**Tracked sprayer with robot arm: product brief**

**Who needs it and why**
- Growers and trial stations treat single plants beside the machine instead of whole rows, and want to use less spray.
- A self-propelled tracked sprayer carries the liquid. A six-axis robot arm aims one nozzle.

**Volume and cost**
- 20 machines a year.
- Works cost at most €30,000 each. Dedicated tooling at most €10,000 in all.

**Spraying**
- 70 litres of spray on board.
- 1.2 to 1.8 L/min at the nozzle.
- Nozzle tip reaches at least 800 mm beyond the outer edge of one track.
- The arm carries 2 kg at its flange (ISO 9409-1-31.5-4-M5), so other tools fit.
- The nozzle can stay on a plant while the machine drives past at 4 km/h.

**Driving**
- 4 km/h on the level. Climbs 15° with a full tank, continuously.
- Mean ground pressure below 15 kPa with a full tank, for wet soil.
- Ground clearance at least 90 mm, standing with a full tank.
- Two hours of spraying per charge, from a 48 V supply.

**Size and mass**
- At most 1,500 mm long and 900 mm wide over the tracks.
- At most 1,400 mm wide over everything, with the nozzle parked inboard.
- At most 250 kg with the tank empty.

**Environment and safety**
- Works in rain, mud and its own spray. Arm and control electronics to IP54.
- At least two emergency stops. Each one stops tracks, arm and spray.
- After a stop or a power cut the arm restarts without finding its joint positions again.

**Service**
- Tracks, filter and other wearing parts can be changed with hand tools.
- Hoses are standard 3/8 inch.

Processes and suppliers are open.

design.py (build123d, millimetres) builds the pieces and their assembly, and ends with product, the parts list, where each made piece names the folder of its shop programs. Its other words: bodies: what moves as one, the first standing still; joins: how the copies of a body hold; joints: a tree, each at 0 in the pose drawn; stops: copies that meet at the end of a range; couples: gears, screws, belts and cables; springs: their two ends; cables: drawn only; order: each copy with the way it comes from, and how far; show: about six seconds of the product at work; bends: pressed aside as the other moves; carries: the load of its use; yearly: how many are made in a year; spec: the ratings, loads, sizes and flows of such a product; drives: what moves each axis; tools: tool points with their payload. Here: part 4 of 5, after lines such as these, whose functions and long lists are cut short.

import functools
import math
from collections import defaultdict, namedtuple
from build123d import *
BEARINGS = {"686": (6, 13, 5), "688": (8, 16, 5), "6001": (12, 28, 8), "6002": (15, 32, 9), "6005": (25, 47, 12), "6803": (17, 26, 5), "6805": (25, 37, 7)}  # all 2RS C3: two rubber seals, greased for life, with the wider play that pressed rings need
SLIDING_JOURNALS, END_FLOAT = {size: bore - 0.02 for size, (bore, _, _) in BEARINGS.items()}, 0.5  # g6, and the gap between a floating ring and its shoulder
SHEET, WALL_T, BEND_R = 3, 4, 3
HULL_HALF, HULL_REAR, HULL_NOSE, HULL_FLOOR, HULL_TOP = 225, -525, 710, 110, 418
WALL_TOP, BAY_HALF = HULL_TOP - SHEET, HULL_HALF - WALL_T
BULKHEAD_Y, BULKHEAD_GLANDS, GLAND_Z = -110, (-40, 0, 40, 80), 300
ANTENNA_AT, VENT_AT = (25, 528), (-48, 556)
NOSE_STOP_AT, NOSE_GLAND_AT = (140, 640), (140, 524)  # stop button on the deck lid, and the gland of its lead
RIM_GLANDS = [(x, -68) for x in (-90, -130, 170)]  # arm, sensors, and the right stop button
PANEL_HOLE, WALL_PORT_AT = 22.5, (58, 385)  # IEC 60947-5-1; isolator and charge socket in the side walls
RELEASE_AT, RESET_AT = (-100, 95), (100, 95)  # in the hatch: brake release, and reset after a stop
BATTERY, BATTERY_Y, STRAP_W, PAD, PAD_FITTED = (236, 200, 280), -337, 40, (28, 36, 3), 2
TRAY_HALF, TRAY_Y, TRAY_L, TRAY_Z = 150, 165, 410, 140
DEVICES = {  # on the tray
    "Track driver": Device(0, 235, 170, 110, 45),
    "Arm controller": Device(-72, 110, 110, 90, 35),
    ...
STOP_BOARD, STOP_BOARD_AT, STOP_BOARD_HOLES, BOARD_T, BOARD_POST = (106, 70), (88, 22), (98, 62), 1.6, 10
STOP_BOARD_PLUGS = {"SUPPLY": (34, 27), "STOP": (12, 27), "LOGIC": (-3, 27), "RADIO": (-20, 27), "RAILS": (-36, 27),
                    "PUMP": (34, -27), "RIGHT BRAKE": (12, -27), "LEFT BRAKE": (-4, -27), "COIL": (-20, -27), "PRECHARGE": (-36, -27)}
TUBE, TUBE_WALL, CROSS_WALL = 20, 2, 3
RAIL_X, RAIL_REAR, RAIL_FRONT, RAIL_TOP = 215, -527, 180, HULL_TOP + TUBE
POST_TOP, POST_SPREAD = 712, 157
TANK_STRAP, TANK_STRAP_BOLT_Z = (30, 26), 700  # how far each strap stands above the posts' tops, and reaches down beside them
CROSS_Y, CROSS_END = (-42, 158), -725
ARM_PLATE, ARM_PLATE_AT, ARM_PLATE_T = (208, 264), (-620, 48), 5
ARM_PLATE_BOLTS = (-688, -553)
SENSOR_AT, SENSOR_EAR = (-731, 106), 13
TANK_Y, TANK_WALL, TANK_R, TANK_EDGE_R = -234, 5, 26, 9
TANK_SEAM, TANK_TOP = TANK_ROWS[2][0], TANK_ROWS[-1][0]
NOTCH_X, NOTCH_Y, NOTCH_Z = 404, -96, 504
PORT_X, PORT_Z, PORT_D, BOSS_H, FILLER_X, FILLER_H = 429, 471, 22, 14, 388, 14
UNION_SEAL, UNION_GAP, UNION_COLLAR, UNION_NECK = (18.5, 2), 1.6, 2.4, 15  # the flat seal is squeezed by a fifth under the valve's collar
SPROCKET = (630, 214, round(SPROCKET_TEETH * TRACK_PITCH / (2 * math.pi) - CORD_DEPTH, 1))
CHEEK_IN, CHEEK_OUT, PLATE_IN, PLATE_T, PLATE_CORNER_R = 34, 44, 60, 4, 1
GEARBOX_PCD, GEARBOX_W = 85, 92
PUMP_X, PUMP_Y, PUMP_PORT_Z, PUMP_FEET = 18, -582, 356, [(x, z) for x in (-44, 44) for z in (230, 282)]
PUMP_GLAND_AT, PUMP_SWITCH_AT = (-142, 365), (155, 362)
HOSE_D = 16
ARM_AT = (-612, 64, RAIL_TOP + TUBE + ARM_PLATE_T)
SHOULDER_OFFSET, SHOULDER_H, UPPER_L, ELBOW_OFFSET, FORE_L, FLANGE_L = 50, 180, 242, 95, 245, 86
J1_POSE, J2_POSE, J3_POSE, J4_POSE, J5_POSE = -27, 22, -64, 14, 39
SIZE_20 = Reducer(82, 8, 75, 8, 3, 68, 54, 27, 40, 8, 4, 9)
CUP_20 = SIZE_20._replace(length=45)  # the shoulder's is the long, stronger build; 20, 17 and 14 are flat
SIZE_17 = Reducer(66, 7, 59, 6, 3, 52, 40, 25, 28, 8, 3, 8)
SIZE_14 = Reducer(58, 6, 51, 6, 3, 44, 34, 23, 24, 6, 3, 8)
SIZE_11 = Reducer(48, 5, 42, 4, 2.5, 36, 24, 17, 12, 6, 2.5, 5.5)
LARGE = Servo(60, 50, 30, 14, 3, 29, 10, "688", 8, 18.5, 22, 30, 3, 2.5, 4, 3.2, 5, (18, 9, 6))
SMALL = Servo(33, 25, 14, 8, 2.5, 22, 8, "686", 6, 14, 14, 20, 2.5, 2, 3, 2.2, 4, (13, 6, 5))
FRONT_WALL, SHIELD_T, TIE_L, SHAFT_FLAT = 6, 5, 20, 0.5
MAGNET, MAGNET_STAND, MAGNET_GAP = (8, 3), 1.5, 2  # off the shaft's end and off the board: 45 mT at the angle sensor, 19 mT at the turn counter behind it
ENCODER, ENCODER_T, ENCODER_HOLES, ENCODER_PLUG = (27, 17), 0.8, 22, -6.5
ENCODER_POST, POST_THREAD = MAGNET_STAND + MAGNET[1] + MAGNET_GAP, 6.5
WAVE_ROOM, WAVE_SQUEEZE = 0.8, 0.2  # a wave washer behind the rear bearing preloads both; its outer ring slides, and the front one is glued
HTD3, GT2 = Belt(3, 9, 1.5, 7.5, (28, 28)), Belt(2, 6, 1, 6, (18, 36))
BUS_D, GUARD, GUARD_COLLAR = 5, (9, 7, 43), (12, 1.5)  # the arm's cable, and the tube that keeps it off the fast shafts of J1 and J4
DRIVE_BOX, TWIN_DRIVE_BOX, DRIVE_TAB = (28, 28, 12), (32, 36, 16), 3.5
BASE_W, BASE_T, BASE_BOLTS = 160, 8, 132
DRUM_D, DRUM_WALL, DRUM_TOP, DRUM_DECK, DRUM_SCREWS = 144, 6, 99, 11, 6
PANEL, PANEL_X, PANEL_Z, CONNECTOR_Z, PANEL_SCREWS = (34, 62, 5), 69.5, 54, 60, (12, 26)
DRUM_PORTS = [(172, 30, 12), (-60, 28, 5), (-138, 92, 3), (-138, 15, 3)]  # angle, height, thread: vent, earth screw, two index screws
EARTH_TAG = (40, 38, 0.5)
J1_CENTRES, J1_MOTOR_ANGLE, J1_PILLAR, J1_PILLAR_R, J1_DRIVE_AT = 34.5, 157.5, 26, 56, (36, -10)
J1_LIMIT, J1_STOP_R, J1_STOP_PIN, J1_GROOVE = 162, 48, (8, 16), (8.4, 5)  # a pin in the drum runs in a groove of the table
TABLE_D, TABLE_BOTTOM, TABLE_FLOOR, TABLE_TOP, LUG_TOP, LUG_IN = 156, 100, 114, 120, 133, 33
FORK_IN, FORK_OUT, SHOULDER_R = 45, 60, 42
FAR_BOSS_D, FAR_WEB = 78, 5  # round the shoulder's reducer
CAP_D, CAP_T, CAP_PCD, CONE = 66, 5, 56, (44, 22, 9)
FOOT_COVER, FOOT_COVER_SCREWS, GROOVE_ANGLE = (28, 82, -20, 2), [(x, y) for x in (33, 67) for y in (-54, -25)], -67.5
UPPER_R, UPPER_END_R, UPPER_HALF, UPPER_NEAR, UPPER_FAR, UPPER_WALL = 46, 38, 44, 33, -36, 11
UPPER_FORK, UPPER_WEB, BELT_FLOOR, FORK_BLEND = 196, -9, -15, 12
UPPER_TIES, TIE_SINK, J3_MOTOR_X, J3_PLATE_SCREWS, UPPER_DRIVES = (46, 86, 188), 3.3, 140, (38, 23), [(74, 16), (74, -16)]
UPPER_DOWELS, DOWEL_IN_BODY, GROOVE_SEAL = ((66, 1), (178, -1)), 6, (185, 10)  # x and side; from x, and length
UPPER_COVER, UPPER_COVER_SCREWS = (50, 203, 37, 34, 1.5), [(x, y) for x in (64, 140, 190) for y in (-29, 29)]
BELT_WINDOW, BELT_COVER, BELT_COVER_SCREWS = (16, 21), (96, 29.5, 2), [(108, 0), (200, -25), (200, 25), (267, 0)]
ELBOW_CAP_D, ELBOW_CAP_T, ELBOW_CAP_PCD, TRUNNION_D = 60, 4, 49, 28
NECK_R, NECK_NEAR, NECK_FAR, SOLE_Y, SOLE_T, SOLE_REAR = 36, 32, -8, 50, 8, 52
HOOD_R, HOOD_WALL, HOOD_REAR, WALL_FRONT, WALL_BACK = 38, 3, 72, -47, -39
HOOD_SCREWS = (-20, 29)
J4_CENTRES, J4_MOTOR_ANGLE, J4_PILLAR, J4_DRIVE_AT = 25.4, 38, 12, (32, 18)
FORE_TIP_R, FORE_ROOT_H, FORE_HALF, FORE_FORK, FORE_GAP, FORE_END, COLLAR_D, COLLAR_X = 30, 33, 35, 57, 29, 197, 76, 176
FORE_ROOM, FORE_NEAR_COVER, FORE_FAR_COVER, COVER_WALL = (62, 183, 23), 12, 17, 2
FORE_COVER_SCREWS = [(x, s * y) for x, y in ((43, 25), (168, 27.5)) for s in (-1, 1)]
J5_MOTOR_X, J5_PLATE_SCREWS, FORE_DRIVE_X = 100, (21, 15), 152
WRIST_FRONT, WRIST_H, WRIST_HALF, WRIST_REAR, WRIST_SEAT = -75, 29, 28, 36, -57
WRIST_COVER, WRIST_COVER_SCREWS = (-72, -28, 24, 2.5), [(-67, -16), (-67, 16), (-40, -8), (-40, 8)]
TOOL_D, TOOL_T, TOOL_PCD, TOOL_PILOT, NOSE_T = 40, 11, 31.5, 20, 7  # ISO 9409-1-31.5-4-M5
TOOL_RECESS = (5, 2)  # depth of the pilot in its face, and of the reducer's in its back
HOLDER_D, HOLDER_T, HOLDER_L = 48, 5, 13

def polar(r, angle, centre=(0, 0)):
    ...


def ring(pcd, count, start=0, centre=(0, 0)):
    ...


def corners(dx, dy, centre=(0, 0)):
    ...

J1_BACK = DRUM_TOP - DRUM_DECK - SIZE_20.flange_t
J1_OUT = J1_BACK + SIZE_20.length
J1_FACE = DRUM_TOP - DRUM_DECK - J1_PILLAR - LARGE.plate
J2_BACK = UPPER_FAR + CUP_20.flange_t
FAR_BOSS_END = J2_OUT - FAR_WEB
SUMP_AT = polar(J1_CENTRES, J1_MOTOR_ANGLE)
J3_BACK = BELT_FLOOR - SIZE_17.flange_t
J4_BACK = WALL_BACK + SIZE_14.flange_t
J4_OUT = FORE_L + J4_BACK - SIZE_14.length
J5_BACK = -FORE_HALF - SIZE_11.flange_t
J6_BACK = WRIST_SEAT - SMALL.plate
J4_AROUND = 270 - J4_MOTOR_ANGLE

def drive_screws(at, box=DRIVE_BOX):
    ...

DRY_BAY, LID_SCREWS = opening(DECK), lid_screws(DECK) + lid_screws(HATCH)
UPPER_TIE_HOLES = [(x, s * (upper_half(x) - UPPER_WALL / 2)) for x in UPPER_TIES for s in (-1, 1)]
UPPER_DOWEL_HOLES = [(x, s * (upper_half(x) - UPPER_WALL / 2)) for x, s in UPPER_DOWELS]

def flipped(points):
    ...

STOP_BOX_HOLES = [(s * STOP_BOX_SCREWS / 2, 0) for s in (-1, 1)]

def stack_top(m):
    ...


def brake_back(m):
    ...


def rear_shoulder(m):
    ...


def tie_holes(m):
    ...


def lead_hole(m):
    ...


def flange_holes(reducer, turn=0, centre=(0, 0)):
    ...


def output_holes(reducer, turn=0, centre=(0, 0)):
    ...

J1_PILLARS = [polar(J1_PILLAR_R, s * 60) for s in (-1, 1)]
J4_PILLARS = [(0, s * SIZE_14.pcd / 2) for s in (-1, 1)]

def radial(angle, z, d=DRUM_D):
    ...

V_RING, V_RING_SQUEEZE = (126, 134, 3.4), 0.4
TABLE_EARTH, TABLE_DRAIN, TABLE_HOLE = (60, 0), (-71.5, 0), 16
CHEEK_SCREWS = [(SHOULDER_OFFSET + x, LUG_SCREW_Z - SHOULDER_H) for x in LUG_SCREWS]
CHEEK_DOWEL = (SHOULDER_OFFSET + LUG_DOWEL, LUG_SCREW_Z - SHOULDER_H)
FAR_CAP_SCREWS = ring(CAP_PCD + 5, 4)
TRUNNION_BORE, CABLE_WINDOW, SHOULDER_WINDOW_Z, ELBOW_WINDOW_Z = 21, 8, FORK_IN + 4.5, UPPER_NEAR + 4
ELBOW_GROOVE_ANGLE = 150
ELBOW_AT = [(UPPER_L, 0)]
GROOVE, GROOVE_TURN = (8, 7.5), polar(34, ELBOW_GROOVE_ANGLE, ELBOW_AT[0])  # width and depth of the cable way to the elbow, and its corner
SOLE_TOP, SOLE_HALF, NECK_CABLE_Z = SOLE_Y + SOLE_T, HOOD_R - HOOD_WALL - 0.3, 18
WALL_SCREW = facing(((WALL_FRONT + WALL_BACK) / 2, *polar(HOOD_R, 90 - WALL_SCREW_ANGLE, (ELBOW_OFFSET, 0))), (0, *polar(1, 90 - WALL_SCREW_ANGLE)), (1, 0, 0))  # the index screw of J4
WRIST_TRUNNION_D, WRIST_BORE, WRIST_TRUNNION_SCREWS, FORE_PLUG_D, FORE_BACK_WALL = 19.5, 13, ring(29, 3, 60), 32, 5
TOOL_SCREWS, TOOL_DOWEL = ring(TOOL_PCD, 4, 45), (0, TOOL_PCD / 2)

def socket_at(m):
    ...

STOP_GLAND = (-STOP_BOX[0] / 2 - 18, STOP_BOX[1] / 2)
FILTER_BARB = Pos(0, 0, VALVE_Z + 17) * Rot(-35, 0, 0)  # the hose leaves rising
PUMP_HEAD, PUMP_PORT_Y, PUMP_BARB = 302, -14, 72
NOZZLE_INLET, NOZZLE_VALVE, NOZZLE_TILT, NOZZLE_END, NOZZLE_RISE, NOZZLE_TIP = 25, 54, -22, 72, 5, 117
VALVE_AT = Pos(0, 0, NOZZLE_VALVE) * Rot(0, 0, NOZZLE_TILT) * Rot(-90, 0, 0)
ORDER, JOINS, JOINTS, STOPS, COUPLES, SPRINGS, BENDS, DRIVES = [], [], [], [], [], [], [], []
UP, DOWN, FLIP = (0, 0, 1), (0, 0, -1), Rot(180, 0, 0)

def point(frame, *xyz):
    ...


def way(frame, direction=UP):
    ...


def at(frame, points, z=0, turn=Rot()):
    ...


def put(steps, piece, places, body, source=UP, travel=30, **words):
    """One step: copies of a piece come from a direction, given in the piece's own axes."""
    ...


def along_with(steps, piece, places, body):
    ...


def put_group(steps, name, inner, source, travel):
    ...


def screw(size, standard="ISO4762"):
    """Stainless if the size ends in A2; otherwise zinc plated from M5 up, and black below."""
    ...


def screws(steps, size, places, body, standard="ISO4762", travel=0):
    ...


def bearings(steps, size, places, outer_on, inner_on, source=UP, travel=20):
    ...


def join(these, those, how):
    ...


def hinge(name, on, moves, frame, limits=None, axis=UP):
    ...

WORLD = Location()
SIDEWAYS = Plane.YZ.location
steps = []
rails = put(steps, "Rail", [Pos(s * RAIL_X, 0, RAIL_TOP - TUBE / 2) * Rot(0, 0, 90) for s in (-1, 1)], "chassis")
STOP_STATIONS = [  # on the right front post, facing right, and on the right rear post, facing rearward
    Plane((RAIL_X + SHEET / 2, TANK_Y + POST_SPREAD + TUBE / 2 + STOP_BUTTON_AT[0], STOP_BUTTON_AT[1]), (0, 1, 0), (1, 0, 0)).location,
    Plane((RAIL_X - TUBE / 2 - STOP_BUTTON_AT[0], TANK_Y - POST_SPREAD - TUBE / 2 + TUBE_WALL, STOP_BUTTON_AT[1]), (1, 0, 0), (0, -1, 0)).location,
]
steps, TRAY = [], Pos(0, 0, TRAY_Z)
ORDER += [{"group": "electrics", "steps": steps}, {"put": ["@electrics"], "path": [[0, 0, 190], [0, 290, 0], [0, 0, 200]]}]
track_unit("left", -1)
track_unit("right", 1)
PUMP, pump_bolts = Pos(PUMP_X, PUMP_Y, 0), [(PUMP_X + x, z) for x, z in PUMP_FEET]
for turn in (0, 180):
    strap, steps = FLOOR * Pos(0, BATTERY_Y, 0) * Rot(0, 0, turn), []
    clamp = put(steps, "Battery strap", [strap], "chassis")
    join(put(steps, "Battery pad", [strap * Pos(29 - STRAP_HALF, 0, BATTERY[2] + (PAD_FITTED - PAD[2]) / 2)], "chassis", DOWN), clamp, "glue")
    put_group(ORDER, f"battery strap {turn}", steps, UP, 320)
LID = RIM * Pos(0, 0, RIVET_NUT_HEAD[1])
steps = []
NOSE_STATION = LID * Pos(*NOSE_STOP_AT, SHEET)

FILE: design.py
put(steps, "Stop button", [NOSE_STATION], "chassis")
screws(steps, "M4x10", at(NOSE_STATION, STOP_BOX_HOLES, -SHEET, FLIP), "chassis")
put_group(ORDER, "deck", steps, UP, 40)
steps = []
put(steps, "Hatch lid", [LID], "chassis")
put(steps, "Release button", at(LID, [RELEASE_AT], SHEET), "chassis", UP, 60)
put(steps, "Reset button", at(LID, [RESET_AT], SHEET), "chassis", UP, 60)
put(steps, "Switch nut", at(LID, [RELEASE_AT, RESET_AT], 0, FLIP), "chassis", UP, 60)
put_group(ORDER, "hatch", steps, UP, 60)
screws(ORDER, "M6x12", at(LID, LID_SCREWS, SHEET), "chassis", "ISO7380")

# ---------------------------------------------------------------- arm plate
PLATE = Pos(0, 0, ARM_AT[2])
plate_bolts = [(x, y) for x in ARM_PLATE_BOLTS for y in CROSS_Y]
put(ORDER, "Arm plate", at(PLATE, [ARM_PLATE_AT], -ARM_PLATE_T), "chassis")
screws(ORDER, "M8x40", at(PLATE, plate_bolts), "chassis", "ISO7380")
put(ORDER, "Washer M8", at(PLATE, plate_bolts, -ARM_PLATE_T - TUBE, FLIP), "chassis")
put(ORDER, "Lock nut M8", at(PLATE, plate_bolts, -ARM_PLATE_T - TUBE - 1.6, FLIP), "chassis")
put(ORDER, "Position sensor", at(PLATE, [SENSOR_AT]), "chassis")
put(ORDER, "Lock nut M8", at(PLATE, [SENSOR_AT], -ARM_PLATE_T, FLIP), "chassis")

# ---------------------------------------------------------------- tank
TANK = Pos(0, TANK_Y, 0)
PORTS, steps = at(TANK * Plane.XZ.offset(-NOTCH_Y).location, [(s * PORT_X, PORT_Z) for s in (-1, 1)], BOSS_H), []
tank = put(steps, "Tank", [TANK], "chassis")
for boss, port in zip(("Tank boss", "Outlet boss"), PORTS):
    join(put(steps, boss, [port * Pos(0, 0, -BOSS_H)], "chassis"), tank, "weld")  # spin welded
put(steps, "Drain plug", PORTS[:1], "chassis")
put(steps, "Union seal", [PORTS[1] * Pos(0, 0, (UNION_GAP - UNION_SEAL[1]) / 2)], "chassis")
put(steps, "Suction strainer", PORTS[1:], "chassis", UP, 60)
along_with(steps, "Union nut", PORTS[1:], "chassis")  # only the nut turns, by hand, so the valve stays clear of the notch's walls
put(steps, "Filler cap", [TANK * Pos(FILLER_X, 0, TANK_TOP + FILLER_H)], "chassis")
put_group(ORDER, "tank", steps, UP, 300)
join(tank * 2, rails, "rests")
for side in (-1, 1):  # the straps hold the tank if the machine tips over
    put(ORDER, "Tank strap", [Pos(side * (RAIL_X + TUBE / 2 + PLATE_T / 2) - PLATE_T / 2, TANK_Y, 0) * SIDEWAYS], "chassis", (0, 1, 0), 60)
    strap_face = Plane((side * (RAIL_X + TUBE / 2 + PLATE_T), TANK_Y, 0), (0, 1, 0), (side, 0, 0)).location
    strap_bolts = [(k * POST_SPREAD, side * TANK_STRAP_BOLT_Z) for k in (-1, 1)]
    screws(ORDER, "M8x40", at(strap_face, strap_bolts), "chassis", "ISO7380")
    put(ORDER, "Washer M8", at(strap_face, strap_bolts, -PLATE_T - TUBE, FLIP), "chassis")
    put(ORDER, "Lock nut M8", at(strap_face, strap_bolts, -PLATE_T - TUBE - 1.6, FLIP), "chassis")
put(ORDER, "Ear clamp", [PORTS[1] * FILTER_BARB * Pos(0, 0, 27) * Rot(0, 0, 180)], "chassis")

# ---------------------------------------------------------------- arm
BASE = Pos(*ARM_AT)
TURRET = BASE * Rot(0, 0, J1_POSE)
SHOULDER = TURRET * Pos(-SHOULDER_OFFSET, 0, SHOULDER_H) * Rot(90, 0, 0)
UPPER = SHOULDER * Rot(0, 0, J2_POSE)
ELBOW = UPPER * Pos(UPPER_L, 0, 0) * Rot(0, 0, J3_POSE)
FORE = ELBOW * Pos(-FORE_L, ELBOW_OFFSET, 0) * Rot(J4_POSE, 0, 0)
WRIST = FORE * Rot(0, 0, J5_POSE)
TOOL = WRIST * Pos(-FLANGE_L, 0, 0) * Rot(0, -90, 0)
GEAR = {  # each reducer's back face; its z points to the output
    "J1": BASE * Pos(0, 0, J1_BACK) * Rot(0, 0, J1_MOTOR_ANGLE),
    "J2": UPPER * Pos(0, 0, J2_BACK) * FLIP,
    "J3": UPPER * Pos(UPPER_L, 0, J3_BACK) * Rot(0, 0, 30),
    "J4": ELBOW * Pos(J4_BACK, ELBOW_OFFSET, 0) * Rot(0, -90, 0) * Rot(0, 0, J4_AROUND),
    "J5": FORE * Pos(0, 0, J5_BACK),
    "J6": WRIST * Pos(J6_BACK, 0, 0) * Rot(0, -90, 0),
}
SERVO = {  # each servo's front face; its socket lies toward -y
    "J1": GEAR["J1"] * Pos(J1_CENTRES, 0, J1_FACE - J1_BACK),
    "J2": GEAR["J2"] * Pos(0, 0, -LARGE.plate) * Rot(0, 0, 90),
    "J3": UPPER * Pos(J3_MOTOR_X, 0, BELT_FLOOR) * FLIP * Rot(0, 0, -90),
    "J4": GEAR["J4"] * Pos(J4_CENTRES, 0, -J4_PILLAR - SMALL.plate) * Rot(0, 0, 180),
    "J5": FORE * Pos(J5_MOTOR_X, 0, -FORE_HALF) * FLIP * Rot(0, 0, 90),
    "J6": GEAR["J6"] * Pos(0, 0, -SMALL.plate) * Rot(0, 0, 90),
}
AXES = {  # link that holds the servo, link on the output, reducer, its ratio, servo, belt
    "J1": ("chassis", "turret", SIZE_20, 100, LARGE, HTD3),
    "J2": ("upper arm", "turret", CUP_20, 100, LARGE, None),
    "J3": ("upper arm", "elbow", SIZE_17, 100, LARGE, HTD3),
    "J4": ("elbow", "forearm", SIZE_14, 80, SMALL, GT2),
    "J5": ("forearm", "wrist", SIZE_11, 80, SMALL, GT2),
    "J6": ("wrist", "tool", SIZE_11, 100, SMALL, None),
}
MOTORS, HOLLOW_AXES = defaultdict(dict), ("J1", "J4")


def servo(axis, plate, plate_place):
    """Steps that build a servo and screw it to its plate. Its pulley and belt go on last; the belt slides onto the reducer's flangeless pulley as the servo goes in."""
    link, _, _, _, m, belt = AXES[axis]
    size, frame, rotor, steps = "Large" if m is LARGE else "Small", SERVO[axis], f"{axis} rotor", []
    width = BEARINGS[m.bearing][2]
    housing = put(steps, f"{size} servo housing", [frame], link)
    front_outer, front_inner = bearings(steps, m.bearing, [frame * Pos(0, 0, -FRONT_WALL)], link, rotor, DOWN, 40)
    stator = put(steps, f"{size} stator", [frame], link, DOWN, 30)
    shaft = put(steps, f"{size} servo shaft", [frame], rotor, DOWN, 55)
    magnets = put(steps, f"{size} rotor", [frame], rotor, DOWN, 45)
    _, rear_inner = bearings(steps, m.bearing, [frame * Pos(0, 0, rear_shoulder(m) - width)], link, rotor, DOWN, 25)
    put(steps, f"{size} wave washer", [frame * Pos(0, 0, rear_shoulder(m) - width - WAVE_ROOM - WAVE_SQUEEZE / 2)], link, DOWN, 25)
    put(steps, f"{size} servo shield", [frame], link, DOWN, 25)
    put(steps, f"{size} brake", [frame], link, DOWN, 20)
    along_with(steps, f"{size} brake disc", [frame], rotor)
    screws(steps, f"M{m.tie}x{TIE_L}", at(frame, tie_holes(m), brake_back(m), FLIP), link)
    end = frame * Pos(0, 0, brake_back(m)) * FLIP
    holder = put(steps, "Magnet holder", [end], rotor, UP, 15)
    join(holder + magnets, shaft, "glue")
    join(put(steps, "Encoder magnet", [end * Pos(0, 0, MAGNET_STAND)], rotor, UP, 10), holder, "glue")  # it is magnetised across its diameter
    board = brake_back(m) - ENCODER_POST - ENCODER_T
    put(steps, "Encoder board", [frame * Pos(0, 0, board) * Rot(0, 0, 180)], link, DOWN, 10)  # its plug faces away from the brake's socket
    screws(steps, "M2x6", at(frame, [(s * ENCODER_HOLES / 2, 0) for s in (-1, 1)], board, FLIP), link)
    join(stator + front_outer, housing, "glue")
    join(front_inner + rear_inner, shaft, "press")
    put(steps, plate, [plate_place], link)
    screws(steps, "M3x10" if m is LARGE else "M2.5x8", at(frame, ring(m.mount_pcd, 4, 45), m.plate), link)
    MOTORS[axis].update(by=stator + magnets, shaft=shaft)
    hinge(rotor, link, rotor, frame)
    if belt:
        MOTORS[axis]["pulley"] = put(steps, f"{size} servo pulley", [frame * Pos(0, 0, belt.seat)], rotor)
        join(MOTORS[axis]["pulley"], shaft, "glue")  # the flat drives; retaining compound takes up the play
        toothed_belt(steps, axis)
    return steps


def reducer(steps, axis, output_turn, travel):
    """The three parts of a reducer go in from its back; output_turn clocks the output's screws to the next link."""
    link, output, size, ratio, m, belt = AXES[axis]
    frame, driven = GEAR[axis], f"{axis} input" if belt else f"{axis} rotor"
    put(steps, f"{axis} reducer housing", [frame], link, DOWN, travel)
    flex = along_with(steps, f"{axis} flexspline", [frame * Rot(0, 0, output_turn)], output)
    cam = along_with(steps, f"{axis} wave generator", [frame if belt else SERVO[axis] * Pos(0, 0, m.plate)], driven)
    COUPLES.append({"follows": driven, "drive": axis, "ratio": -ratio, "between": cam + flex, "unit": True})
    if belt:
        hinge(driven, link, driven, frame)
        MOTORS[axis]["wheel"] = put(steps, f"{'Large' if m is LARGE else 'Small'} reducer pulley", [frame * Pos(0, 0, -INPUT_REACH[axis])], driven, DOWN, 15)
        join(MOTORS[axis]["wheel"], cam, "glue")
    if axis in HOLLOW_AXES:
        join(put(steps, "Guard tube", [frame * Pos(0, 0, size.length)], output, UP, GUARD[2] + 5), flex, "glue")
    MOTORS[axis]["cam"] = cam


def flange_screws(steps, axis, size, z=0):
    screws(steps, size, at(GEAR[axis], flange_holes(AXES[axis][2]), z, FLIP), AXES[axis][0])


def output_screws(steps, axis, size, output_turn, web, travel=0):
    """Grade 12.9; they carry the joint's torque by friction."""
    _, output, unit, *_ = AXES[axis]
    screws(steps, size, at(GEAR[axis], output_holes(unit, output_turn), unit.length + web), output, travel=travel)


def toothed_belt(steps, axis):
    belt, motor = AXES[axis][5], SERVO[axis]
    x, y, _ = (motor.inverse() * GEAR[axis]).position
    band = put(steps, f"{axis} belt", [motor * Pos(0, 0, belt.seat) * Rot(0, 0, math.degrees(math.atan2(y, x)))], AXES[axis][0], in_place="wound")
    COUPLES.append({"follows": f"{axis} rotor", "drive": f"{axis} input", "between": MOTORS[axis]["pulley"] + MOTORS[axis]["wheel"], "belt": band[0]})


def servo_drive(steps, frame, places, body, piece="Servo drive", box=DRIVE_BOX, travel=30):
    put(steps, piece, at(frame, places), body, UP, travel)
    screws(steps, "M3x6", at(frame, [hole for place in places for hole in drive_screws(place, box)], 2), body)


def bushed_trunnion(steps, piece, frame, shoulder, window_z, body):
    """A trunnion with a grommet at each end of the cable's way through it."""
    inner = []
    cap = put(inner, piece, [frame], body)
    join(put(inner, "Cable bush", [frame * Pos(TRUNNION_BORE / 2 + 0.2, 0, window_z) * Rot(0, 90, 0)], body, UP, 10), cap, "press")
    join(put(inner, "Trunnion liner", [frame * Pos(0, 0, shoulder - BEARINGS["6805"][2])], body, DOWN, 10), cap, "press")
    put_group(steps, piece.lower(), inner, way(frame), 30)


INPUT_REACH = {"J1": 14.5, "J3": 11.5, "J4": 9, "J5": 9}

# Base with J1
arm = []
drum = put(arm, "Base drum", [BASE], "chassis")
stop_pin = put(arm, "Dowel 8x16", [BASE * Pos(J1_STOP_R, 0, DRUM_TOP - DRUM_DECK)], "chassis")
join(stop_pin, drum, "press")
J1_TURN = J1_POSE - J1_MOTOR_ANGLE
reducer(arm, "J1", J1_TURN, 110)
flange_screws(arm, "J1", "M3x18")
put(arm, "J1 pillar", at(GEAR["J1"], J1_PILLARS, SIZE_20.flange_t - J1_PILLAR), "chassis", DOWN, 90)
put_group(arm, "J1 servo", servo("J1", "J1 motor plate", GEAR["J1"] * Pos(0, 0, J1_FACE - J1_BACK)), DOWN, 80)
screws(arm, "M5x40", at(GEAR["J1"], J1_PILLARS, J1_FACE - J1_BACK, FLIP), "chassis")
PANEL_AT = BASE * Pos(PANEL_X, 0, PANEL_Z) * SIDEWAYS
put(arm, "Connector panel", [PANEL_AT], "chassis")
screws(arm, "M3x10 A2", at(PANEL_AT, corners(*PANEL_SCREWS), PANEL[2]), "chassis", "ISO7380")
put(arm, "Arm connector", at(PANEL_AT, [(0, CONNECTOR_Z - PANEL_Z)], PANEL[2]), "chassis")
ports = [BASE * radial(angle, z).location for angle, z, _ in DRUM_PORTS]
put(arm, "Drum vent", ports[:1], "chassis")
put(arm, "Earth tag", ports[1:2], "chassis")
screws(arm, "M5x6", [ports[1] * Pos(0, 0, EARTH_TAG[2])], "chassis", "ISO7380")
screws(arm, "M3x6 A2", ports[2:], "chassis", "ISO7380")
steps = []
put(steps, "Base flange", [BASE], "chassis")
put(steps, "Breather drain", at(BASE, [SUMP_AT], 0, FLIP), "chassis")
servo_drive(steps, BASE * Pos(0, 0, BASE_T - 1), [J1_DRIVE_AT], "chassis")
put_group(arm, "base flange", steps, DOWN, 30)
screws(arm, "M3x10", at(BASE, ring(DRUM_D - DRUM_WALL, DRUM_SCREWS), 3.5, FLIP), "chassis")
steps = []
table = put(steps, "Turntable", [TURRET], "turret")
join(put(steps, "V-ring", [TURRET * Pos(0, 0, DRUM_TOP - V_RING_SQUEEZE)], "turret", DOWN), table, "glue")

screws(steps, "M5x8", at(TURRET, [TABLE_EARTH], TABLE_FLOOR), "turret")
join(put(steps, "Table grommet", [TURRET * Pos(0, 0, TABLE_FLOOR)], "turret"), table, "press")
for sign in (-1, 1):
    join(put(steps, "Dowel 4x16", [SHOULDER * Pos(*CHEEK_DOWEL, sign * (FORK_IN - 10)) * (Rot() if sign > 0 else FLIP)], "turret"), table, "press")
put_group(arm, "turntable", steps, UP, 30)
output_screws(arm, "J1", "M4x14", J1_TURN, TABLE_FLOOR - J1_OUT)

# Wrist body with its bearing and cover
wrist = []
wrist_body = put(wrist, "Wrist body", [WRIST], "wrist")
outer, _ = bearings(wrist, "6803", [WRIST * Pos(0, 0, WRIST_HALF - BEARINGS["6803"][2])], "wrist", "forearm")
join(outer, wrist_body, "press")
put(wrist, "Wrist cover", [WRIST * Pos(0, 0, WRIST_HALF - WRIST_COVER[3])], "wrist")
screws(wrist, "M2.5x8", at(WRIST, WRIST_COVER_SCREWS, WRIST_HALF), "wrist", "ISO10642")

# Upper arm with J3, elbow with J4
upper = []
upper_body = put(upper, "Upper arm body", [UPPER], "upper arm")
for z, turn in ((UPPER_NEAR - DOWEL_IN_BODY, Rot()), (UPPER_FAR + DOWEL_IN_BODY, FLIP)):
    join(put(upper, "Dowel 5x10", at(UPPER, UPPER_DOWEL_HOLES, z, turn), "upper arm"), upper_body, "press")
elbow = []
bracket = put(elbow, "Elbow bracket", [ELBOW], "elbow")
screws(elbow, "M3x6", [ELBOW * WALL_SCREW.location], "elbow", "ISO7380")
J4_TURN = -J4_POSE - J4_AROUND
SOLE = ELBOW * Pos(0, SOLE_TOP, 0) * Rot(-90, 0, 0)
reducer(elbow, "J4", J4_TURN, 120)
screws(elbow, "M3x12", at(GEAR["J4"], ring(SIZE_14.pcd, 2, 30) + ring(SIZE_14.pcd, 2, -30), 0, FLIP), "elbow")
put(elbow, "J4 pillar", at(GEAR["J4"], J4_PILLARS, -J4_PILLAR), "elbow", DOWN)
put_group(elbow, "J4 servo", servo("J4", "J4 motor plate", GEAR["J4"] * Pos(0, 0, -J4_PILLAR - SMALL.plate)), way(GEAR["J4"], DOWN), 100)
screws(elbow, "M3x28", at(GEAR["J4"], J4_PILLARS, -J4_PILLAR - SMALL.plate, FLIP), "elbow")
servo_drive(elbow, SOLE, flipped([J4_DRIVE_AT]), "elbow")
put(elbow, "Forearm body", [FORE], "forearm", (-1, 0, 0))
output_screws(elbow, "J4", "M3x12", J4_TURN, J4_OUT - FORE_ROOM[1])
join(put(elbow, "Blanking plug", [FORE * Pos(FORE_FORK, 0, 0) * Rot(0, -90, 0)], "forearm", UP, 100), ["Forearm body-1"], "press")
put_group(elbow, "wrist", wrist, way(WRIST, (-1, 0, 0)), 110)
reducer(elbow, "J5", J5_POSE, 30)
flange_screws(elbow, "J5", "M2.5x10")
output_screws(elbow, "J5", "M2.5x10", J5_POSE, 5, 70)
pin = put(elbow, "Wrist trunnion", [FORE], "forearm")
join(put(elbow, "Wrist bush", [FORE * Pos(0, 0, WRIST_HALF - BEARINGS["6803"][2])], "forearm"), pin, "press")
screws(elbow, "M2.5x8", at(FORE, WRIST_TRUNNION_SCREWS, FORE_HALF + 3), "forearm")
J5_PLATE = FORE * Pos(J5_MOTOR_X, 0, -FORE_HALF) * FLIP
put_group(elbow, "J5 servo", servo("J5", "J5 motor plate", J5_PLATE), way(J5_PLATE), 60)
screws(elbow, "M3x8", at(J5_PLATE, corners(*J5_PLATE_SCREWS), SMALL.plate), "forearm")
servo_drive(elbow, FORE * Pos(0, 0, FORE_BACK_WALL - FORE_HALF), [(FORE_DRIVE_X, 0)], "forearm", "Twin servo drive", TWIN_DRIVE_BOX, 80)
steps = servo("J6", "J6 adapter", SERVO["J6"])
reducer(steps, "J6", 0, 20)
steps[-1]["from"] = way(TOOL)
put_group(elbow, "J6 unit", steps, way(TOOL), 80)
put(elbow, "Wrist nose", [GEAR["J6"] * Pos(0, 0, SIZE_11.flange_t)], "wrist")
screws(elbow, "M2.5x20", at(GEAR["J6"], flange_holes(SIZE_11), SIZE_11.flange_t + NOSE_T), "wrist")
flange = put(elbow, "Tool flange", [TOOL], "tool")
output_screws(elbow, "J6", "M2.5x8", 0, TOOL_T - sum(TOOL_RECESS))
join(put(elbow, "Dowel 5x10", at(TOOL, [TOOL_DOWEL], -6), "tool"), flange, "press")
for piece, frame in (("Forearm near cover", FORE * Pos(0, 0, FORE_HALF)), ("Forearm far cover", FORE * FLIP * Pos(0, 0, FORE_HALF))):
    put(elbow, piece, [frame], "forearm")
    screws(elbow, "M2.5x10 A2", at(frame, FORE_COVER_SCREWS, 5), "forearm")
put(elbow, "Elbow hood", [ELBOW], "elbow", (1, 0, 0), 120)
for sign, turn in ((1, Rot()), (-1, FLIP)):
    screws(elbow, "M2.5x8 A2", at(ELBOW, [(x, SOLE_Y + SOLE_T / 2) for x in HOOD_SCREWS], sign * HOOD_R, turn), "elbow", "ISO10642")

J3_TURN = J3_POSE - 30
reducer(upper, "J3", J3_TURN, 45)
flange_screws(upper, "J3", "M3x12")
J3_PLATE = UPPER * Pos(J3_MOTOR_X, 0, BELT_FLOOR) * FLIP
put_group(upper, "J3 servo", servo("J3", "J3 motor plate", J3_PLATE), way(J3_PLATE), 90)
screws(upper, "M4x12", at(J3_PLATE, corners(*J3_PLATE_SCREWS), LARGE.plate), "upper arm")
put_group(upper, "elbow and forearm", elbow, way(UPPER), 90)
output_screws(upper, "J3", "M3x12", J3_TURN, 6, 45)
outer, _ = bearings(upper, "6805", [ELBOW * Pos(0, 0, NECK_NEAR - BEARINGS["6805"][2])], "elbow", "upper arm")
join(outer, bracket, "press")
steps = []
put(steps, "Upper arm far plate", [UPPER], "upper arm")
J2_TURN = J2_POSE
reducer(steps, "J2", J2_TURN, 40)
put_group(steps, "J2 servo", servo("J2", "J2 adapter", SERVO["J2"]), way(UPPER), 30)
flange_screws(steps, "J2", "M3x18", -LARGE.plate)
servo_drive(steps, UPPER * Pos(0, 0, UPPER_FAR), UPPER_DRIVES, "upper arm")
put_group(upper, "far plate with J2", steps, way(UPPER, DOWN), 90)
put(upper, "Groove seal", [UPPER * Pos(GROOVE_SEAL[0], GROOVE_TURN[1], UPPER_NEAR)], "upper arm")
near_plate = put(upper, "Upper arm near plate", [UPPER], "upper arm")
screws(upper, "M4x80", at(UPPER, UPPER_TIE_HOLES, TIE_SINK - UPPER_HALF, FLIP), "upper arm")
ELBOW_CAP = UPPER * Pos(UPPER_L, 0, 0)
bushed_trunnion(upper, "Elbow trunnion", ELBOW_CAP * Rot(0, 0, ELBOW_GROOVE_ANGLE), NECK_NEAR + END_FLOAT, ELBOW_WINDOW_Z, "upper arm")
screws(upper, "M3x8", at(ELBOW_CAP, ring(ELBOW_CAP_PCD, 6), UPPER_HALF + ELBOW_CAP_T - 2), "upper arm")
outer, _ = bearings(upper, "6805", [UPPER * Pos(0, 0, UPPER_HALF - BEARINGS["6805"][2])], "upper arm", "turret")
join(outer, near_plate, "press")
put(upper, "Upper arm cover", [UPPER * Pos(0, 0, UPPER_HALF - UPPER_COVER[4])], "upper arm")
screws(upper, "M2.5x8 A2", at(UPPER, UPPER_COVER_SCREWS, UPPER_HALF - UPPER_COVER[4] + 2), "upper arm", "ISO10642")
FAR_FACE = UPPER * Pos(0, 0, -UPPER_HALF) * FLIP
put(upper, "Belt cover", [FAR_FACE * Pos(0, 0, -BELT_COVER[2])], "upper arm")
screws(upper, "M2.5x8 A2", at(FAR_FACE, BELT_COVER_SCREWS), "upper arm", "ISO10642")

# Shoulder
put_group(arm, "upper arm", upper, UP, 150)
put(arm, "Far cheek", [SHOULDER], "turret", DOWN, 40)
screws(arm, "M5x16", at(SHOULDER, CHEEK_SCREWS, -(FORK_IN + FORK_OUT) / 2, FLIP), "turret")
output_screws(arm, "J2", "M4x12", J2_TURN, FAR_WEB)
FAR_CAP = SHOULDER * Pos(0, 0, FAR_BOSS_END) * FLIP
put(arm, "Far cap", [FAR_CAP], "turret")
screws(arm, "M2.5x8 A2", at(FAR_CAP, FAR_CAP_SCREWS, 3), "turret", "ISO10642")
put(arm, "Near cheek", [SHOULDER], "turret")
screws(arm, "M5x16", at(SHOULDER, CHEEK_SCREWS, (FORK_IN + FORK_OUT) / 2), "turret")
bushed_trunnion(arm, "Shoulder trunnion", SHOULDER * Rot(0, 0, GROOVE_ANGLE), UPPER_HALF + END_FLOAT, SHOULDER_WINDOW_Z, "turret")
screws(arm, "M3x8", at(SHOULDER, ring(CAP_PCD, 8), FORK_OUT + CAP_T - 3), "turret")
put(arm, "Foot cover", [SHOULDER * Pos(0, 0, FORK_OUT - FOOT_COVER[3])], "turret")
screws(arm, "M2.5x8 A2", at(SHOULDER, FOOT_COVER_SCREWS, FORK_OUT), "turret", "ISO10642")
put_group(ORDER, "arm", arm, UP, 60)
for x, y in corners(BASE_BOLTS / 2, BASE_BOLTS / 2):
    put(ORDER, screw("M8x25", "ISO7380"), at(BASE, [(x, y)], BASE_T), "chassis", path=[[0, 0, 27], [0, 2 * y, 0]])
put(ORDER, "Lock nut M8", at(BASE, corners(BASE_BOLTS / 2, BASE_BOLTS / 2), -ARM_PLATE_T, FLIP), "chassis")
for axis in ("J2", "J6"):
    join(MOTORS[axis]["cam"], MOTORS[axis]["shaft"], "glue")

# The ranges are the joints' own; the controller keeps the links off the tank, and the hose from winding up
BETWEEN_LINKS = -J3_POSE
hinge("J1", "chassis", "turret", BASE, (-J1_LIMIT - J1_POSE, J1_LIMIT - J1_POSE))
STOPS += [{"joint": "J1", "at": s * J1_LIMIT - J1_POSE, "between": table + stop_pin} for s in (-1, 1)]
hinge("J2", "turret", "upper arm", SHOULDER, (-J2_POSE, 200 - J2_POSE))
hinge("J3", "upper arm", "elbow", ELBOW, (BETWEEN_LINKS - 180, BETWEEN_LINKS - 19))
hinge("J4", "elbow", "forearm", FORE, (-160 + J4_POSE, 160 + J4_POSE), (-1, 0, 0))
hinge("J5", "forearm", "wrist", WRIST, (-120 - J5_POSE, 120 - J5_POSE))
hinge("J6", "wrist", "tool", TOOL, (-360, 360))
for axis, (rated, peak, speed) in {"J1": (28, 57, 180), "J2": (40, 82, 180), "J3": (16, 37, 200), "J4": (5.4, 16, 324), "J5": (5, 11, 324), "J6": (4, 11, 324)}.items():
    DRIVES.append({"joint": axis, "by": MOTORS[axis]["by"], "rated": rated, "peak": peak, "speed": speed, "brake": True})

# ---------------------------------------------------------------- nozzle and hose ends
put(ORDER, "Nozzle holder", [TOOL], "tool")
screws(ORDER, "M5x12", at(TOOL, TOOL_SCREWS, HOLDER_T), "tool", "ISO7380")
nozzle = put(ORDER, "Nozzle body", [TOOL], "tool")
join(put(ORDER, "Valve cap", [TOOL * VALVE_AT * Pos(0, 0, 25)], "tool"), nozzle, "press")
join(put(ORDER, "Nozzle tip", [TOOL * Pos(0, NOZZLE_RISE, NOZZLE_END)], "tool"), nozzle, "press")  # a quarter-turn bayonet on a rubber seal
put(ORDER, "Ear clamp", [TOOL * Pos(0, 22, NOZZLE_INLET) * Rot(-90, 0, 0)], "tool")
BARBS = [PUMP * Pos(s * (PUMP_BARB - 12), PUMP_PORT_Y, PUMP_PORT_Z) * Rot(0, s * 90, 0) for s in (-1, 1)]
for barb in BARBS:
    put(ORDER, "Hose clamp", [barb], "chassis")
SPARE_PLUGS = [Pos(-422, y, z) * Rot(tilt, 0, 0) for y, z, tilt in ((26, 282, 10), (46, 274, 22), (64, 272, 34))]
put(ORDER, "Spare plug", SPARE_PLUGS, "chassis", (-1, 0, 0))


# ================================================================ cables and hoses
CABLES = []
RED, DARK, GREY, HOSE = "#c0281e plastic", "black rubber", "#9a9a98 plastic", "#2f3131 rubber"


def via(body, frame, *points):
    return [(body, Vector(point(frame, *xyz))) for xyz in points]


def fixed(*points):
    return via("chassis", WORLD, *points)


def lay(d, finish, through):
    CABLES.append({"d": d, "finish": finish, "through": [[body, [round(v, 2) for v in p], [round(v, 4) for v in heading.normalized()]] for body, p, heading in through]})


def lead(d, finish, stops):
    """A lead from corner to corner, bent at 3.3 diameters where the legs allow it."""
    legs = [b - a for (_, a), (_, b) in zip(stops, stops[1:])]
    turns = [math.radians(a.get_angle(b)) for a, b in zip(legs, legs[1:])]
    wanted = [0] + [3.3 * d * math.tan(turn / 2) for turn in turns] + [0]
    through = [(*stops[0], legs[0])]
    for k, (body, corner) in enumerate(stops[1:-1]):
        a, b = legs[k].normalized(), legs[k + 1].normalized()
        run = wanted[k + 1] * min(1, *(0.98 * legs[j].length / (wanted[j] + wanted[j + 1] + 1e-9) for j in (k, k + 1)))
        crown = corner + (b - a).normalized() * (run * math.tan(turns[k] / 4)) if run > 1 else corner
        through += [(body, corner - a * run, a), (body, crown, a + b), (body, corner + b * run, b)] if run > 1 else [(body, corner, a + b)]
    through.append((*stops[-1], legs[-1]))
    lay(d, finish, [here for here, after in zip(through, through[1:]) if (after[1] - here[1]).length > 1.5] + through[-1:])


def hang(d, finish, stops):
    """A hose or lead that hangs in a smooth curve through its points."""
    near = [(stops[max(k - 1, 0)][1], p, stops[min(k + 1, len(stops) - 1)][1]) for k, (_, p) in enumerate(stops)]
    lay(d, finish, [(body, p, sum(((b - a).normalized() for a, b in zip(row, row[1:]) if a != b), Vector())) for (body, p), row in zip(stops, near)])


def service_loop(box, count, start, end):
    """So many corners of a loose coil round these four, from one height to another."""
    return [(*box[k % 4], start + (end - start) * k / (count - 1)) for k in range(count)]


def spiral_wrap(stops, pitch):
    """The seam of a spiral guard on the hose through these points."""
    spine = Edge.make_spline([p for _, p in stops])
    count, side, turns = round(6 * spine.length / pitch), Vector(1, 1, 1), []
    for k in range(count + 1):
        along = spine % (k / count)
        side = (side - along * side.dot(along)).normalized()
        x, y = polar(HOSE_D / 2, 60 * k)
        turns.append((stops[0][0], spine @ (k / count) + side * x + along.cross(side) * y))
    hang(1.5, GREY, turns)


def tie(centre, along, d):
    """A white cable tie round a hose or lead of that diameter."""
    hang(2, "white plastic", via("chassis", Plane(centre, z_dir=along).location, *[(*polar(d / 2 + 1, 58 * k), 0) for k in range(7)]))


def terminal(name, x, rise):
    """Down onto a device's terminal strip; reversed, up from it."""
    device = DEVICES[name]
    return fixed(*[(device.x + x, device.y, TRAY_Z + device.height + z) for z in (rise, 0)])


def board_plug(name, rise):
    x, y = STOP_BOARD_PLUGS[name]
    return via("chassis", TRAY * Pos(*STOP_BOARD_AT, BOARD_POST + BOARD_T), (x, y, 1), (x, y, rise))


def through_bulkhead(k):
    return fixed((BULKHEAD_GLANDS[k], BULKHEAD_Y - 50, GLAND_Z), (BULKHEAD_GLANDS[k], BULKHEAD_Y + 35, GLAND_Z))


def servo_plug(axis, outward, stand):
    """The last two points of a lead to a servo's socket."""
    m = AXES[axis][4]
    centre, half = Vector(socket_at(m)), Vector(outward).dot(Vector(*(v * s / 2 for v, s in zip(outward, m.socket))))
    return via(AXES[axis][0], SERVO[axis], *[tuple(centre + Vector(outward) * (half + n)) for n in (stand, 0)])


# Rails
#   48 V pack, 45 Ah, 80 A fuse -> isolator -> contactor; 16 mm2 red and black
#   charge socket -> 15 A standby fuse -> pack, ahead of the isolator, for a 54.6 V 10 A charger; 2.5 mm2
#   48 V drive rail, behind the contactor: track driver (2 x 25 A, 60 A peak) and, through a 10 A branch fuse, the arm's bus (8 A, 15 A for under a second)
#   precharge: converter's branch fuse -> precharge relay -> 22 ohm -> drive rail, 2.5 A at first; the stop board reads both rails at the branch fuses (input RAILS),
#     closes the contactor when they are within 3 V, and gives up after one second
#   48 V logic rail, ahead of the contactor through a 2 A standby fuse: arm controller, and the logic, encoders and brakes of the servo drives
#   12 V 20 A from the converter, fed ahead of the contactor through a 10 A branch fuse: stop board, with fuses for pump (15 A), each brake (2.5 A), each coil (1 A), and receiver, safety relay and logic (2 A)
#   3.6 V encoder cell: the turn counters of the six encoders, so that the joint angles outlast a stop and the isolator
# Loads and inputs
#   throttle, steering and the arm's commands: CAN from receiver to track driver to arm controller, 4 mm, terminated at both ends
#   track motors with their encoders: track driver, one 9 mm hybrid cable each; their brakes (12 V 1.5 A): stop board outputs LEFT BRAKE and RIGHT BRAKE, 4 mm
#   J1 to J4, motor, brake and encoder: one servo drive each; J5 and J6: the twin drive
#   servo leads, with a screened encoder bundle: 5 mm with 3 x 0.75 mm2 to J1 to J3 (5 A), 4 mm with 3 x 0.34 mm2 to J4 to J6 (2 A)
#   arm bus, 2 x 1 mm2 (drive rail) and 5 x 0.25 mm2 (logic rail, cell, CAN, safe torque off): arm controller -> base connector -> from drive to drive through the hollow J1, J2, J3 and J4
#   release button: arm controller; while it is held, the brake of the axis chosen on the radio opens from the logic rail, also after a stop
#   pump 12 V 8 A: stop board output PUMP, pulsed to give the tip's 1.2 to 1.8 L/min, through the toggle switch and the pump's own pressure switch
#   coils of contactor and precharge relay: stop board outputs COIL and PRECHARGE, 3 mm
#   three stop buttons, one four-core lead each: one contact of each lies in each channel of the safety relay, which trips on a break, on a short between the channels, or if they disagree
#   safety relay, contact 1: stop board input STOP, whose relay takes the 12 V from coils, brakes and pump, so the drive rail falls and all brakes close; the board reads that 12 V back
#   safety relay, contacts 2 and 3: safe torque off of the track driver and of the arm's bus, 3 mm each
#   reset button, in series with the contactor's mirror contact: the safety relay's start input, so that a welded contactor bars the restart
#   receiver with antenna, its supply and its 12 V spray and fail-safe outputs: stop board RADIO; satellite antenna and the spare sensor lead: arm controller
SOCKET_Y = BATTERY_Y + BATTERY[1] / 2 + 14
(PORT_Y, PORT_HEIGHT), ISOLATOR_X, CHARGE_X = WALL_PORT_AT, HULL_HALF - 48, 30 - HULL_HALF
lead(8, RED, fixed((0, SOCKET_Y, GLAND_Z)) + through_bulkhead(1) + terminal("Main fuse", -9, 70))
lead(8, DARK, fixed((20, SOCKET_Y, GLAND_Z), (20, SOCKET_Y + 20, GLAND_Z)) + through_bulkhead(2) + terminal("Track driver", 12, 60))
lead(8, RED, terminal("Main fuse", 15, 190)[::-1] + fixed((110, PORT_Y - 5, PORT_HEIGHT), (ISOLATOR_X, PORT_Y - 5, PORT_HEIGHT)))
lead(8, RED, terminal("Contactor", -15, 170)[::-1] + fixed((70, PORT_Y + 5, PORT_HEIGHT), (ISOLATOR_X, PORT_Y + 5, PORT_HEIGHT)))
lead(8, RED, terminal("Contactor", -3, 35)[::-1] + terminal("Track driver", -12, 45))
lead(3, RED, terminal("Contactor", 7, 14)[::-1] + fixed((-5, 56, 216)) + terminal("Branch fuses", 16, 50))
lead(3, RED, terminal("Branch fuses", 6, 82)[::-1] + terminal("Converter", -30, 72))
lead(3, DARK, terminal("Track driver", 30, 20)[::-1] + terminal("Converter", -15, 30))
lead(4, RED, terminal("Track driver", -48, 60)[::-1] + terminal("Branch fuses", -5, 85))
lead(4, RED, terminal("Branch fuses", -16, 35)[::-1] + terminal("Arm controller", 25, 25))
lead(6, DARK, terminal("Track driver", -35, 25)[::-1] + terminal("Arm controller", 38, 30))
lead(5, DARK, board_plug("SUPPLY", 50) + terminal("Converter", 25, 30))
lead(3, DARK, board_plug("COIL", 65) + terminal("Contactor", 16, 15))
lead(4, GREY, board_plug("RADIO", 35) + fixed((20, -18, 180)) + terminal("Receiver", 10, 30))
lead(4, GREY, board_plug("LOGIC", 105) + terminal("Arm controller", 15, 80))
lead(4, GREY, terminal("Receiver", 0, 125)[::-1] + terminal("Track driver", -76, 90))
lead(4, GREY, terminal("Track driver", -56, 30)[::-1] + fixed((-56, 160, 200)) + terminal("Arm controller", 47, 18))
lead(4, RED, terminal("Main fuse", 23, 30)[::-1] + fixed((10, -32, 197)) + terminal("Standby fuses", 16, 32))
lead(4, RED, terminal("Standby fuses", -16, 190)[::-1] + fixed((-140, PORT_Y - 4, PORT_HEIGHT - 20), (CHARGE_X + 30, PORT_Y - 4, PORT_HEIGHT), (CHARGE_X, PORT_Y - 4, PORT_HEIGHT)))
lead(4, DARK, terminal("Track driver", -24, 170)[::-1] + fixed((-150, 150, PORT_HEIGHT - 20), (CHARGE_X + 30, PORT_Y + 4, PORT_HEIGHT), (CHARGE_X, PORT_Y + 4, PORT_HEIGHT)))
lead(2, RED, terminal("Contactor", 11, 30)[::-1] + terminal("Standby fuses", 6, 65))
lead(2, RED, terminal("Standby fuses", -5, 100)[::-1] + terminal("Arm controller", 5, 95))
lead(2, GREY, terminal("Encoder cell", 0, 130)[::-1] + terminal("Arm controller", -13, 120))
lead(3, GREY, terminal("Arm controller", -30, 150)[::-1] + via("chassis", LID * Pos(*RELEASE_AT, SHEET), (0, 0, -75), (0, 0, -48)))
lead(3, RED, terminal("Converter", -38, 55)[::-1] + terminal("Precharge relay", 0, 55))
lead(3, RED, terminal("Precharge relay", -7, 15)[::-1] + terminal("Precharge resistor", 15, 29))
lead(3, RED, terminal("Precharge resistor", -15, 45)[::-1] + terminal("Track driver", -3, 22))
lead(3, DARK, board_plug("PRECHARGE", 90) + terminal("Precharge relay", 7, 70))
lead(3, GREY, board_plug("RAILS", 95) + terminal("Branch fuses", 11, 75))
from_right, from_rear = [via("chassis", station, (0, *STOP_GLAND), (0, STOP_GLAND[0] - 30, STOP_GLAND[1])) for station in STOP_STATIONS]
lead(5, GREY, from_right + fixed((*RIM_GLANDS[2], 500), (*RIM_GLANDS[2], 345)) + terminal("Safety relay", -32, 175))
lead(5, GREY, from_rear + fixed((140, -442, 500), (140, -442, GLAND_Z + 40), (140, -215, GLAND_Z + 40)) + through_bulkhead(3) + terminal("Safety relay", -40, 155))
lead(5, GREY, via("chassis", NOSE_STATION, (0, *STOP_GLAND), (0, STOP_GLAND[0] - 18, STOP_GLAND[1]), (0, -88, 48)) + fixed((*NOSE_GLAND_AT, 471), (*NOSE_GLAND_AT, 375)) + terminal("Safety relay", 34, 150))
lead(4, GREY, board_plug("STOP", 140) + terminal("Safety relay", 40, 120))
lead(3, GREY, terminal("Safety relay", 28, 36)[::-1] + terminal("Track driver", -42, 14))
lead(3, GREY, terminal("Safety relay", -20, 50)[::-1] + terminal("Arm controller", -48, 40))
lead(3, GREY, terminal("Safety relay", 16, 130)[::-1] + terminal("Contactor", -9, 100))
lead(3, GREY, terminal("Safety relay", 4, 185)[::-1] + via("chassis", LID * Pos(*RESET_AT, SHEET), (0, 0, -70), (0, 0, -48)))
lead(3, DARK, terminal("Receiver", -10, 215)[::-1] + fixed((*ANTENNA_AT, 380), (*ANTENNA_AT, HULL_TOP - 6)))
for side, brake in ((-1, "LEFT BRAKE"), (1, "RIGHT BRAKE")):
    box = (side * (BAY_HALF - GEARBOX_W / 2), SPROCKET[0] - 190, SPROCKET[1] + 101)
    lead(9, DARK, terminal("Track driver", side * 65, box[2] - TRAY_Z - DEVICES["Track driver"].height)[::-1] + fixed((box[0] - side * 8, box[1] - 80, box[2]), (box[0] - side * 8, *box[1:])))
    lead(4, GREY, board_plug(brake, 125 + 10 * side) + fixed((box[0] + side * 8, 200, 275), (box[0] + side * 8, box[1] - 80, box[2]), (box[0] + side * 8, *box[1:])))
for across, finish in ((-1.6, RED), (1.6, DARK)):
    gland = [(PUMP_GLAND_AT[0] + across, HULL_REAR + y, PUMP_GLAND_AT[1]) for y in (45, -18)]
    inside = [(BULKHEAD_GLANDS[0] + across, y, GLAND_Z) for y in (BULKHEAD_Y + 30, BULKHEAD_Y - 50)] + [(across - 140, y, GLAND_Z + 40) for y in (-215, -450)]
    plug = [(body, p + Vector(across, 0, 0)) for body, p in board_plug("PUMP", 120)]
    if finish == RED:
        x, z = PUMP_SWITCH_AT
        lead(3, RED, plug + fixed(*inside, (-100, -462, z), (x + 3, -462, z), (x + 3, HULL_REAR + 30, z)))
        lead(3, RED, fixed((x - 3, HULL_REAR + 30, z), (x - 3, -475, z), (-110, -470, 372), *gland, (-128, -541, 341), (-60, -548, 340), (-92, -561, 385), (-74, -565, 410), (-35, -566, 408), (PUMP_X - 15, -570, 383)))
    else:
        lead(3, DARK, plug + fixed(*inside, *gland, (-203, -534, 372), (-188, -531, 325), (-112, -532, 264), (-80, -552, 275), (-46, -556, 240), (PUMP_X - 34, -570, 236)))
lead(3, RED, fixed((PUMP_X - 15, -564, 383), (-30, -553, 398), (-10, -529, 350), (-8, -529, 208), (-34, -560, 212), (-34, -562, 228), (PUMP_X - 34, -570, 228)))  # from the pressure switch to the motor

# From the hull to the arm's base and plate
CONNECTOR = BASE * Pos(PANEL_X + PANEL[2], 0, CONNECTOR_Z)
arm_gland, sensor_gland = ([(x, y, HULL_TOP + z) for z in (rise, -45)] for (x, y), rise in zip(RIM_GLANDS, (72, 54)))
lead(7, DARK, via("chassis", CONNECTOR, (18, 0, 0), (60, 0, 0)) + fixed((-400, ARM_AT[1], 490), *arm_gland) + terminal("Arm controller", -40, 90))
on_plate = ARM_AT[2] + 2
lead(3, DARK, fixed((SENSOR_AT[0] + 4, SENSOR_AT[1] - 15, on_plate + 3), (-716, 66, on_plate), (-706, 30, on_plate), (-704, -20, on_plate), (-653, -56, on_plate), (-635, -105, on_plate), (-600, -100, 436),
                    (-480, -56, 446), (-420, -56, 446), (-400, -56, 466), (-300, -10, 470), *[(x - 2.5, y, z) for x, y, z in sensor_gland]) + terminal("Arm controller", -22, 60))
SPLICE = (-421, 4, 344)
lead(4, GREY, terminal("Arm controller", -5, 106)[::-1] + fixed(*[(x + 2, y, z) for x, y, z in sensor_gland[::-1]], (-300, -20, 476), (-418, -26, 440), (-420, -20, 400), SPLICE))
for place in SPARE_PLUGS:
    lead(2, GREY, fixed(SPLICE) + via("chassis", place, (0, 0, 15), (0, 0, 0)))
tie(SPLICE, (0, 1, -2), 5)
hang(2, "white plastic", via("chassis", Pos(-490, CROSS_Y[0], RAIL_TOP + TUBE / 2), *[(0, y, z) for y, z in ((2, 12), (11, 10), (11, -10), (-10, -11), (-22, -5), (-10, 11), (0, 14), (2, 26), (-12, 32))]))  # ties the sensor's lead to the cross tube

# Arm bus: robot cable for 360 degrees of twist a metre each way; each length is threaded with bare contacts, which then snap into its keyed plugs
# Loose service loops spread each joint's twist: in the drum for J1, round the servo for J2, under the hood for J3, and in the forearm for J4 and J5
x, y = J1_DRIVE_AT
DRIVE_TOP = BASE_T - 1 + DRIVE_BOX[2]
lead(BUS_D, DARK, via("chassis", CONNECTOR, (-11, 0, 0)) + via("chassis", BASE, (x + 8, 0, CONNECTOR_Z), (x + 8, y + 8, DRIVE_TOP)))
lead(LARGE.lead, GREY, via("chassis", BASE, (x - 8, y + 8, DRIVE_TOP), (x - 8, y + 8, 46), (x + 6, 32, 46), (x + 6, 20, 11)) + servo_plug("J1", (-1, 0, 0), 24))
in_drum = via("chassis", BASE, (x - 8, y - 2, DRIVE_TOP), (x - 8, y - 2, 58), *service_loop([(30, -57), (-16, -57), (-16, -19), (24, -19)], 14, 55, 30), (0, 0, 30), (0, 0, 80))

(x, y), LOOP_Z, DRIVE_TOP = UPPER_DRIVES[0], 32, UPPER_FAR + DRIVE_BOX[2]
groove = [(*polar(r, GROOVE_ANGLE), SHOULDER_WINDOW_Z) for r in (60, 2)]
round_servo = [(*polar(38, 180 + 45 * k), LOOP_Z - 2 * max(0, k - 4)) for k in range(11)]
lead(BUS_D, DARK, in_drum + via("turret", SHOULDER, (SHOULDER_OFFSET, -48, 0), (groove[0][0], -52, 17), *groove)
     + via("upper arm", UPPER, (3, 7, LOOP_Z), (2, 37, LOOP_Z), (-25, 30, LOOP_Z), *round_servo, (30, -y - 13, round_servo[-1][2]), (x - 8, -y - 9, round_servo[-1][2]), (x - 8, -y - 9, DRIVE_TOP)))
lead(BUS_D, DARK, via("upper arm", UPPER, *[(x - 8, s * y, DRIVE_TOP + z) for s, z in ((-1, 0), (-1, 17), (1, 17), (1, 0))]))
lead(LARGE.lead, GREY, via("upper arm", UPPER, (x + 8, -y, DRIVE_TOP), (x + 8, -y, 23)) + servo_plug("J2", (0, -1, 0), 20))
lead(LARGE.lead, GREY, via("upper arm", UPPER, (x + 8, y - 8, DRIVE_TOP), (x + 8, y - 8, 32)) + servo_plug("J3", (0, -1, 0), 10))
groove = [(*polar(r, ELBOW_GROOVE_ANGLE, ELBOW_AT[0]), ELBOW_WINDOW_Z) for r in (34, 2)]
(sole_x, sole_z), SOLE_SOCKETS, HOOD_LOOP = J4_DRIVE_AT, SOLE_TOP + DRIVE_BOX[2], ELBOW_OFFSET + 18
lead(BUS_D, DARK, via("upper arm", UPPER, (x - 8, y + 9, DRIVE_TOP), (x - 8, y + 9, 8), (x + 18, 20, ELBOW_WINDOW_Z), (160, 20, ELBOW_WINDOW_Z), (175, *groove[0][1:]), *groove)
     + via("elbow", ELBOW, (4, 8, NECK_CABLE_Z), (0, 24, NECK_CABLE_Z), (0, HOOD_LOOP, NECK_CABLE_Z), (0, HOOD_LOOP, -20), (62, HOOD_LOOP, -20), (62, ELBOW_OFFSET + 4, sole_z + 7),
           (sole_x - 8, ELBOW_OFFSET + 4, sole_z + 9), (sole_x - 8, SOLE_SOCKETS, sole_z + 9)))
lead(SMALL.lead, GREY, via("elbow", ELBOW, (sole_x + 8, SOLE_SOCKETS, sole_z), (sole_x + 8, SOLE_SOCKETS + 25, sole_z), (sole_x + 14, SOLE_SOCKETS + 25, -8)) + servo_plug("J4", DOWN, 22))
DRIVE_TOP = FORE_BACK_WALL - FORE_HALF + TWIN_DRIVE_BOX[2]
in_forearm = service_loop([(68, -18), (68, 18), (177, 18), (177, -18)], 6, 13, 24)
lead(BUS_D, DARK, via("elbow", ELBOW, (sole_x - 8, SOLE_SOCKETS, sole_z - 10), (sole_x - 8, ELBOW_OFFSET, 0), (-20, ELBOW_OFFSET, 0))
     + via("forearm", FORE, (FORE_ROOM[1], 0, 0), (170, 0, 0), (135, -18, 13), *in_forearm, (130, 18, 26), (FORE_DRIVE_X + 8, 8, 26), (FORE_DRIVE_X + 8, 8, DRIVE_TOP)))
lead(SMALL.lead, GREY, via("forearm", FORE, (FORE_DRIVE_X - 8, -8, DRIVE_TOP), (FORE_DRIVE_X - 8, -8, 2.5)) + servo_plug("J5", (0, -1, 0), 10))
under_cover = service_loop([(72, 16), (72, -16), (136, -16), (136, 16)], 4, FORE_HALF - 3, FORE_HALF + 6)
lead(SMALL.lead, GREY, via("forearm", FORE, (FORE_DRIVE_X - 8, 4, DRIVE_TOP), (FORE_DRIVE_X - 8, 4, FORE_HALF - 3), *under_cover, (-2, 0, FORE_HALF + 7.5)) + servo_plug("J6", DOWN, 16))
for axis, (link, _, _, _, m, _) in AXES.items():
    x, y = lead_hole(m)
    lead(m.wires, RED, via(link, SERVO[axis], (x, y, stack_top(m) - m.stack - m.winding), (x, y, brake_back(m))))
    z, beside = brake_back(m) - ENCODER_POST + 1, ENCODER_HOLES / 2 + 4  # the encoder's lead runs round a post to the side of the socket
    lead(1.5, GREY, via(link, SERVO[axis], (0, -ENCODER_PLUG - 1, z), (0, beside, z), (beside, 8, z)) + servo_plug(axis, (1, 0, 0), beside - 1 - m.socket[0] / 2))

# Hoses, 3/8 inch bore: tank -> strainer -> pump -> along the post -> a free loop -> nozzle
hang(10, HOSE, via("chassis", PORTS[1], (0, 0, -40), (0, 0, -60)) + fixed((PORT_X - 20, TANK_Y + 15, 455), (PORT_X - 70, TANK_Y + 40, 441)))  # dip tube to the floor
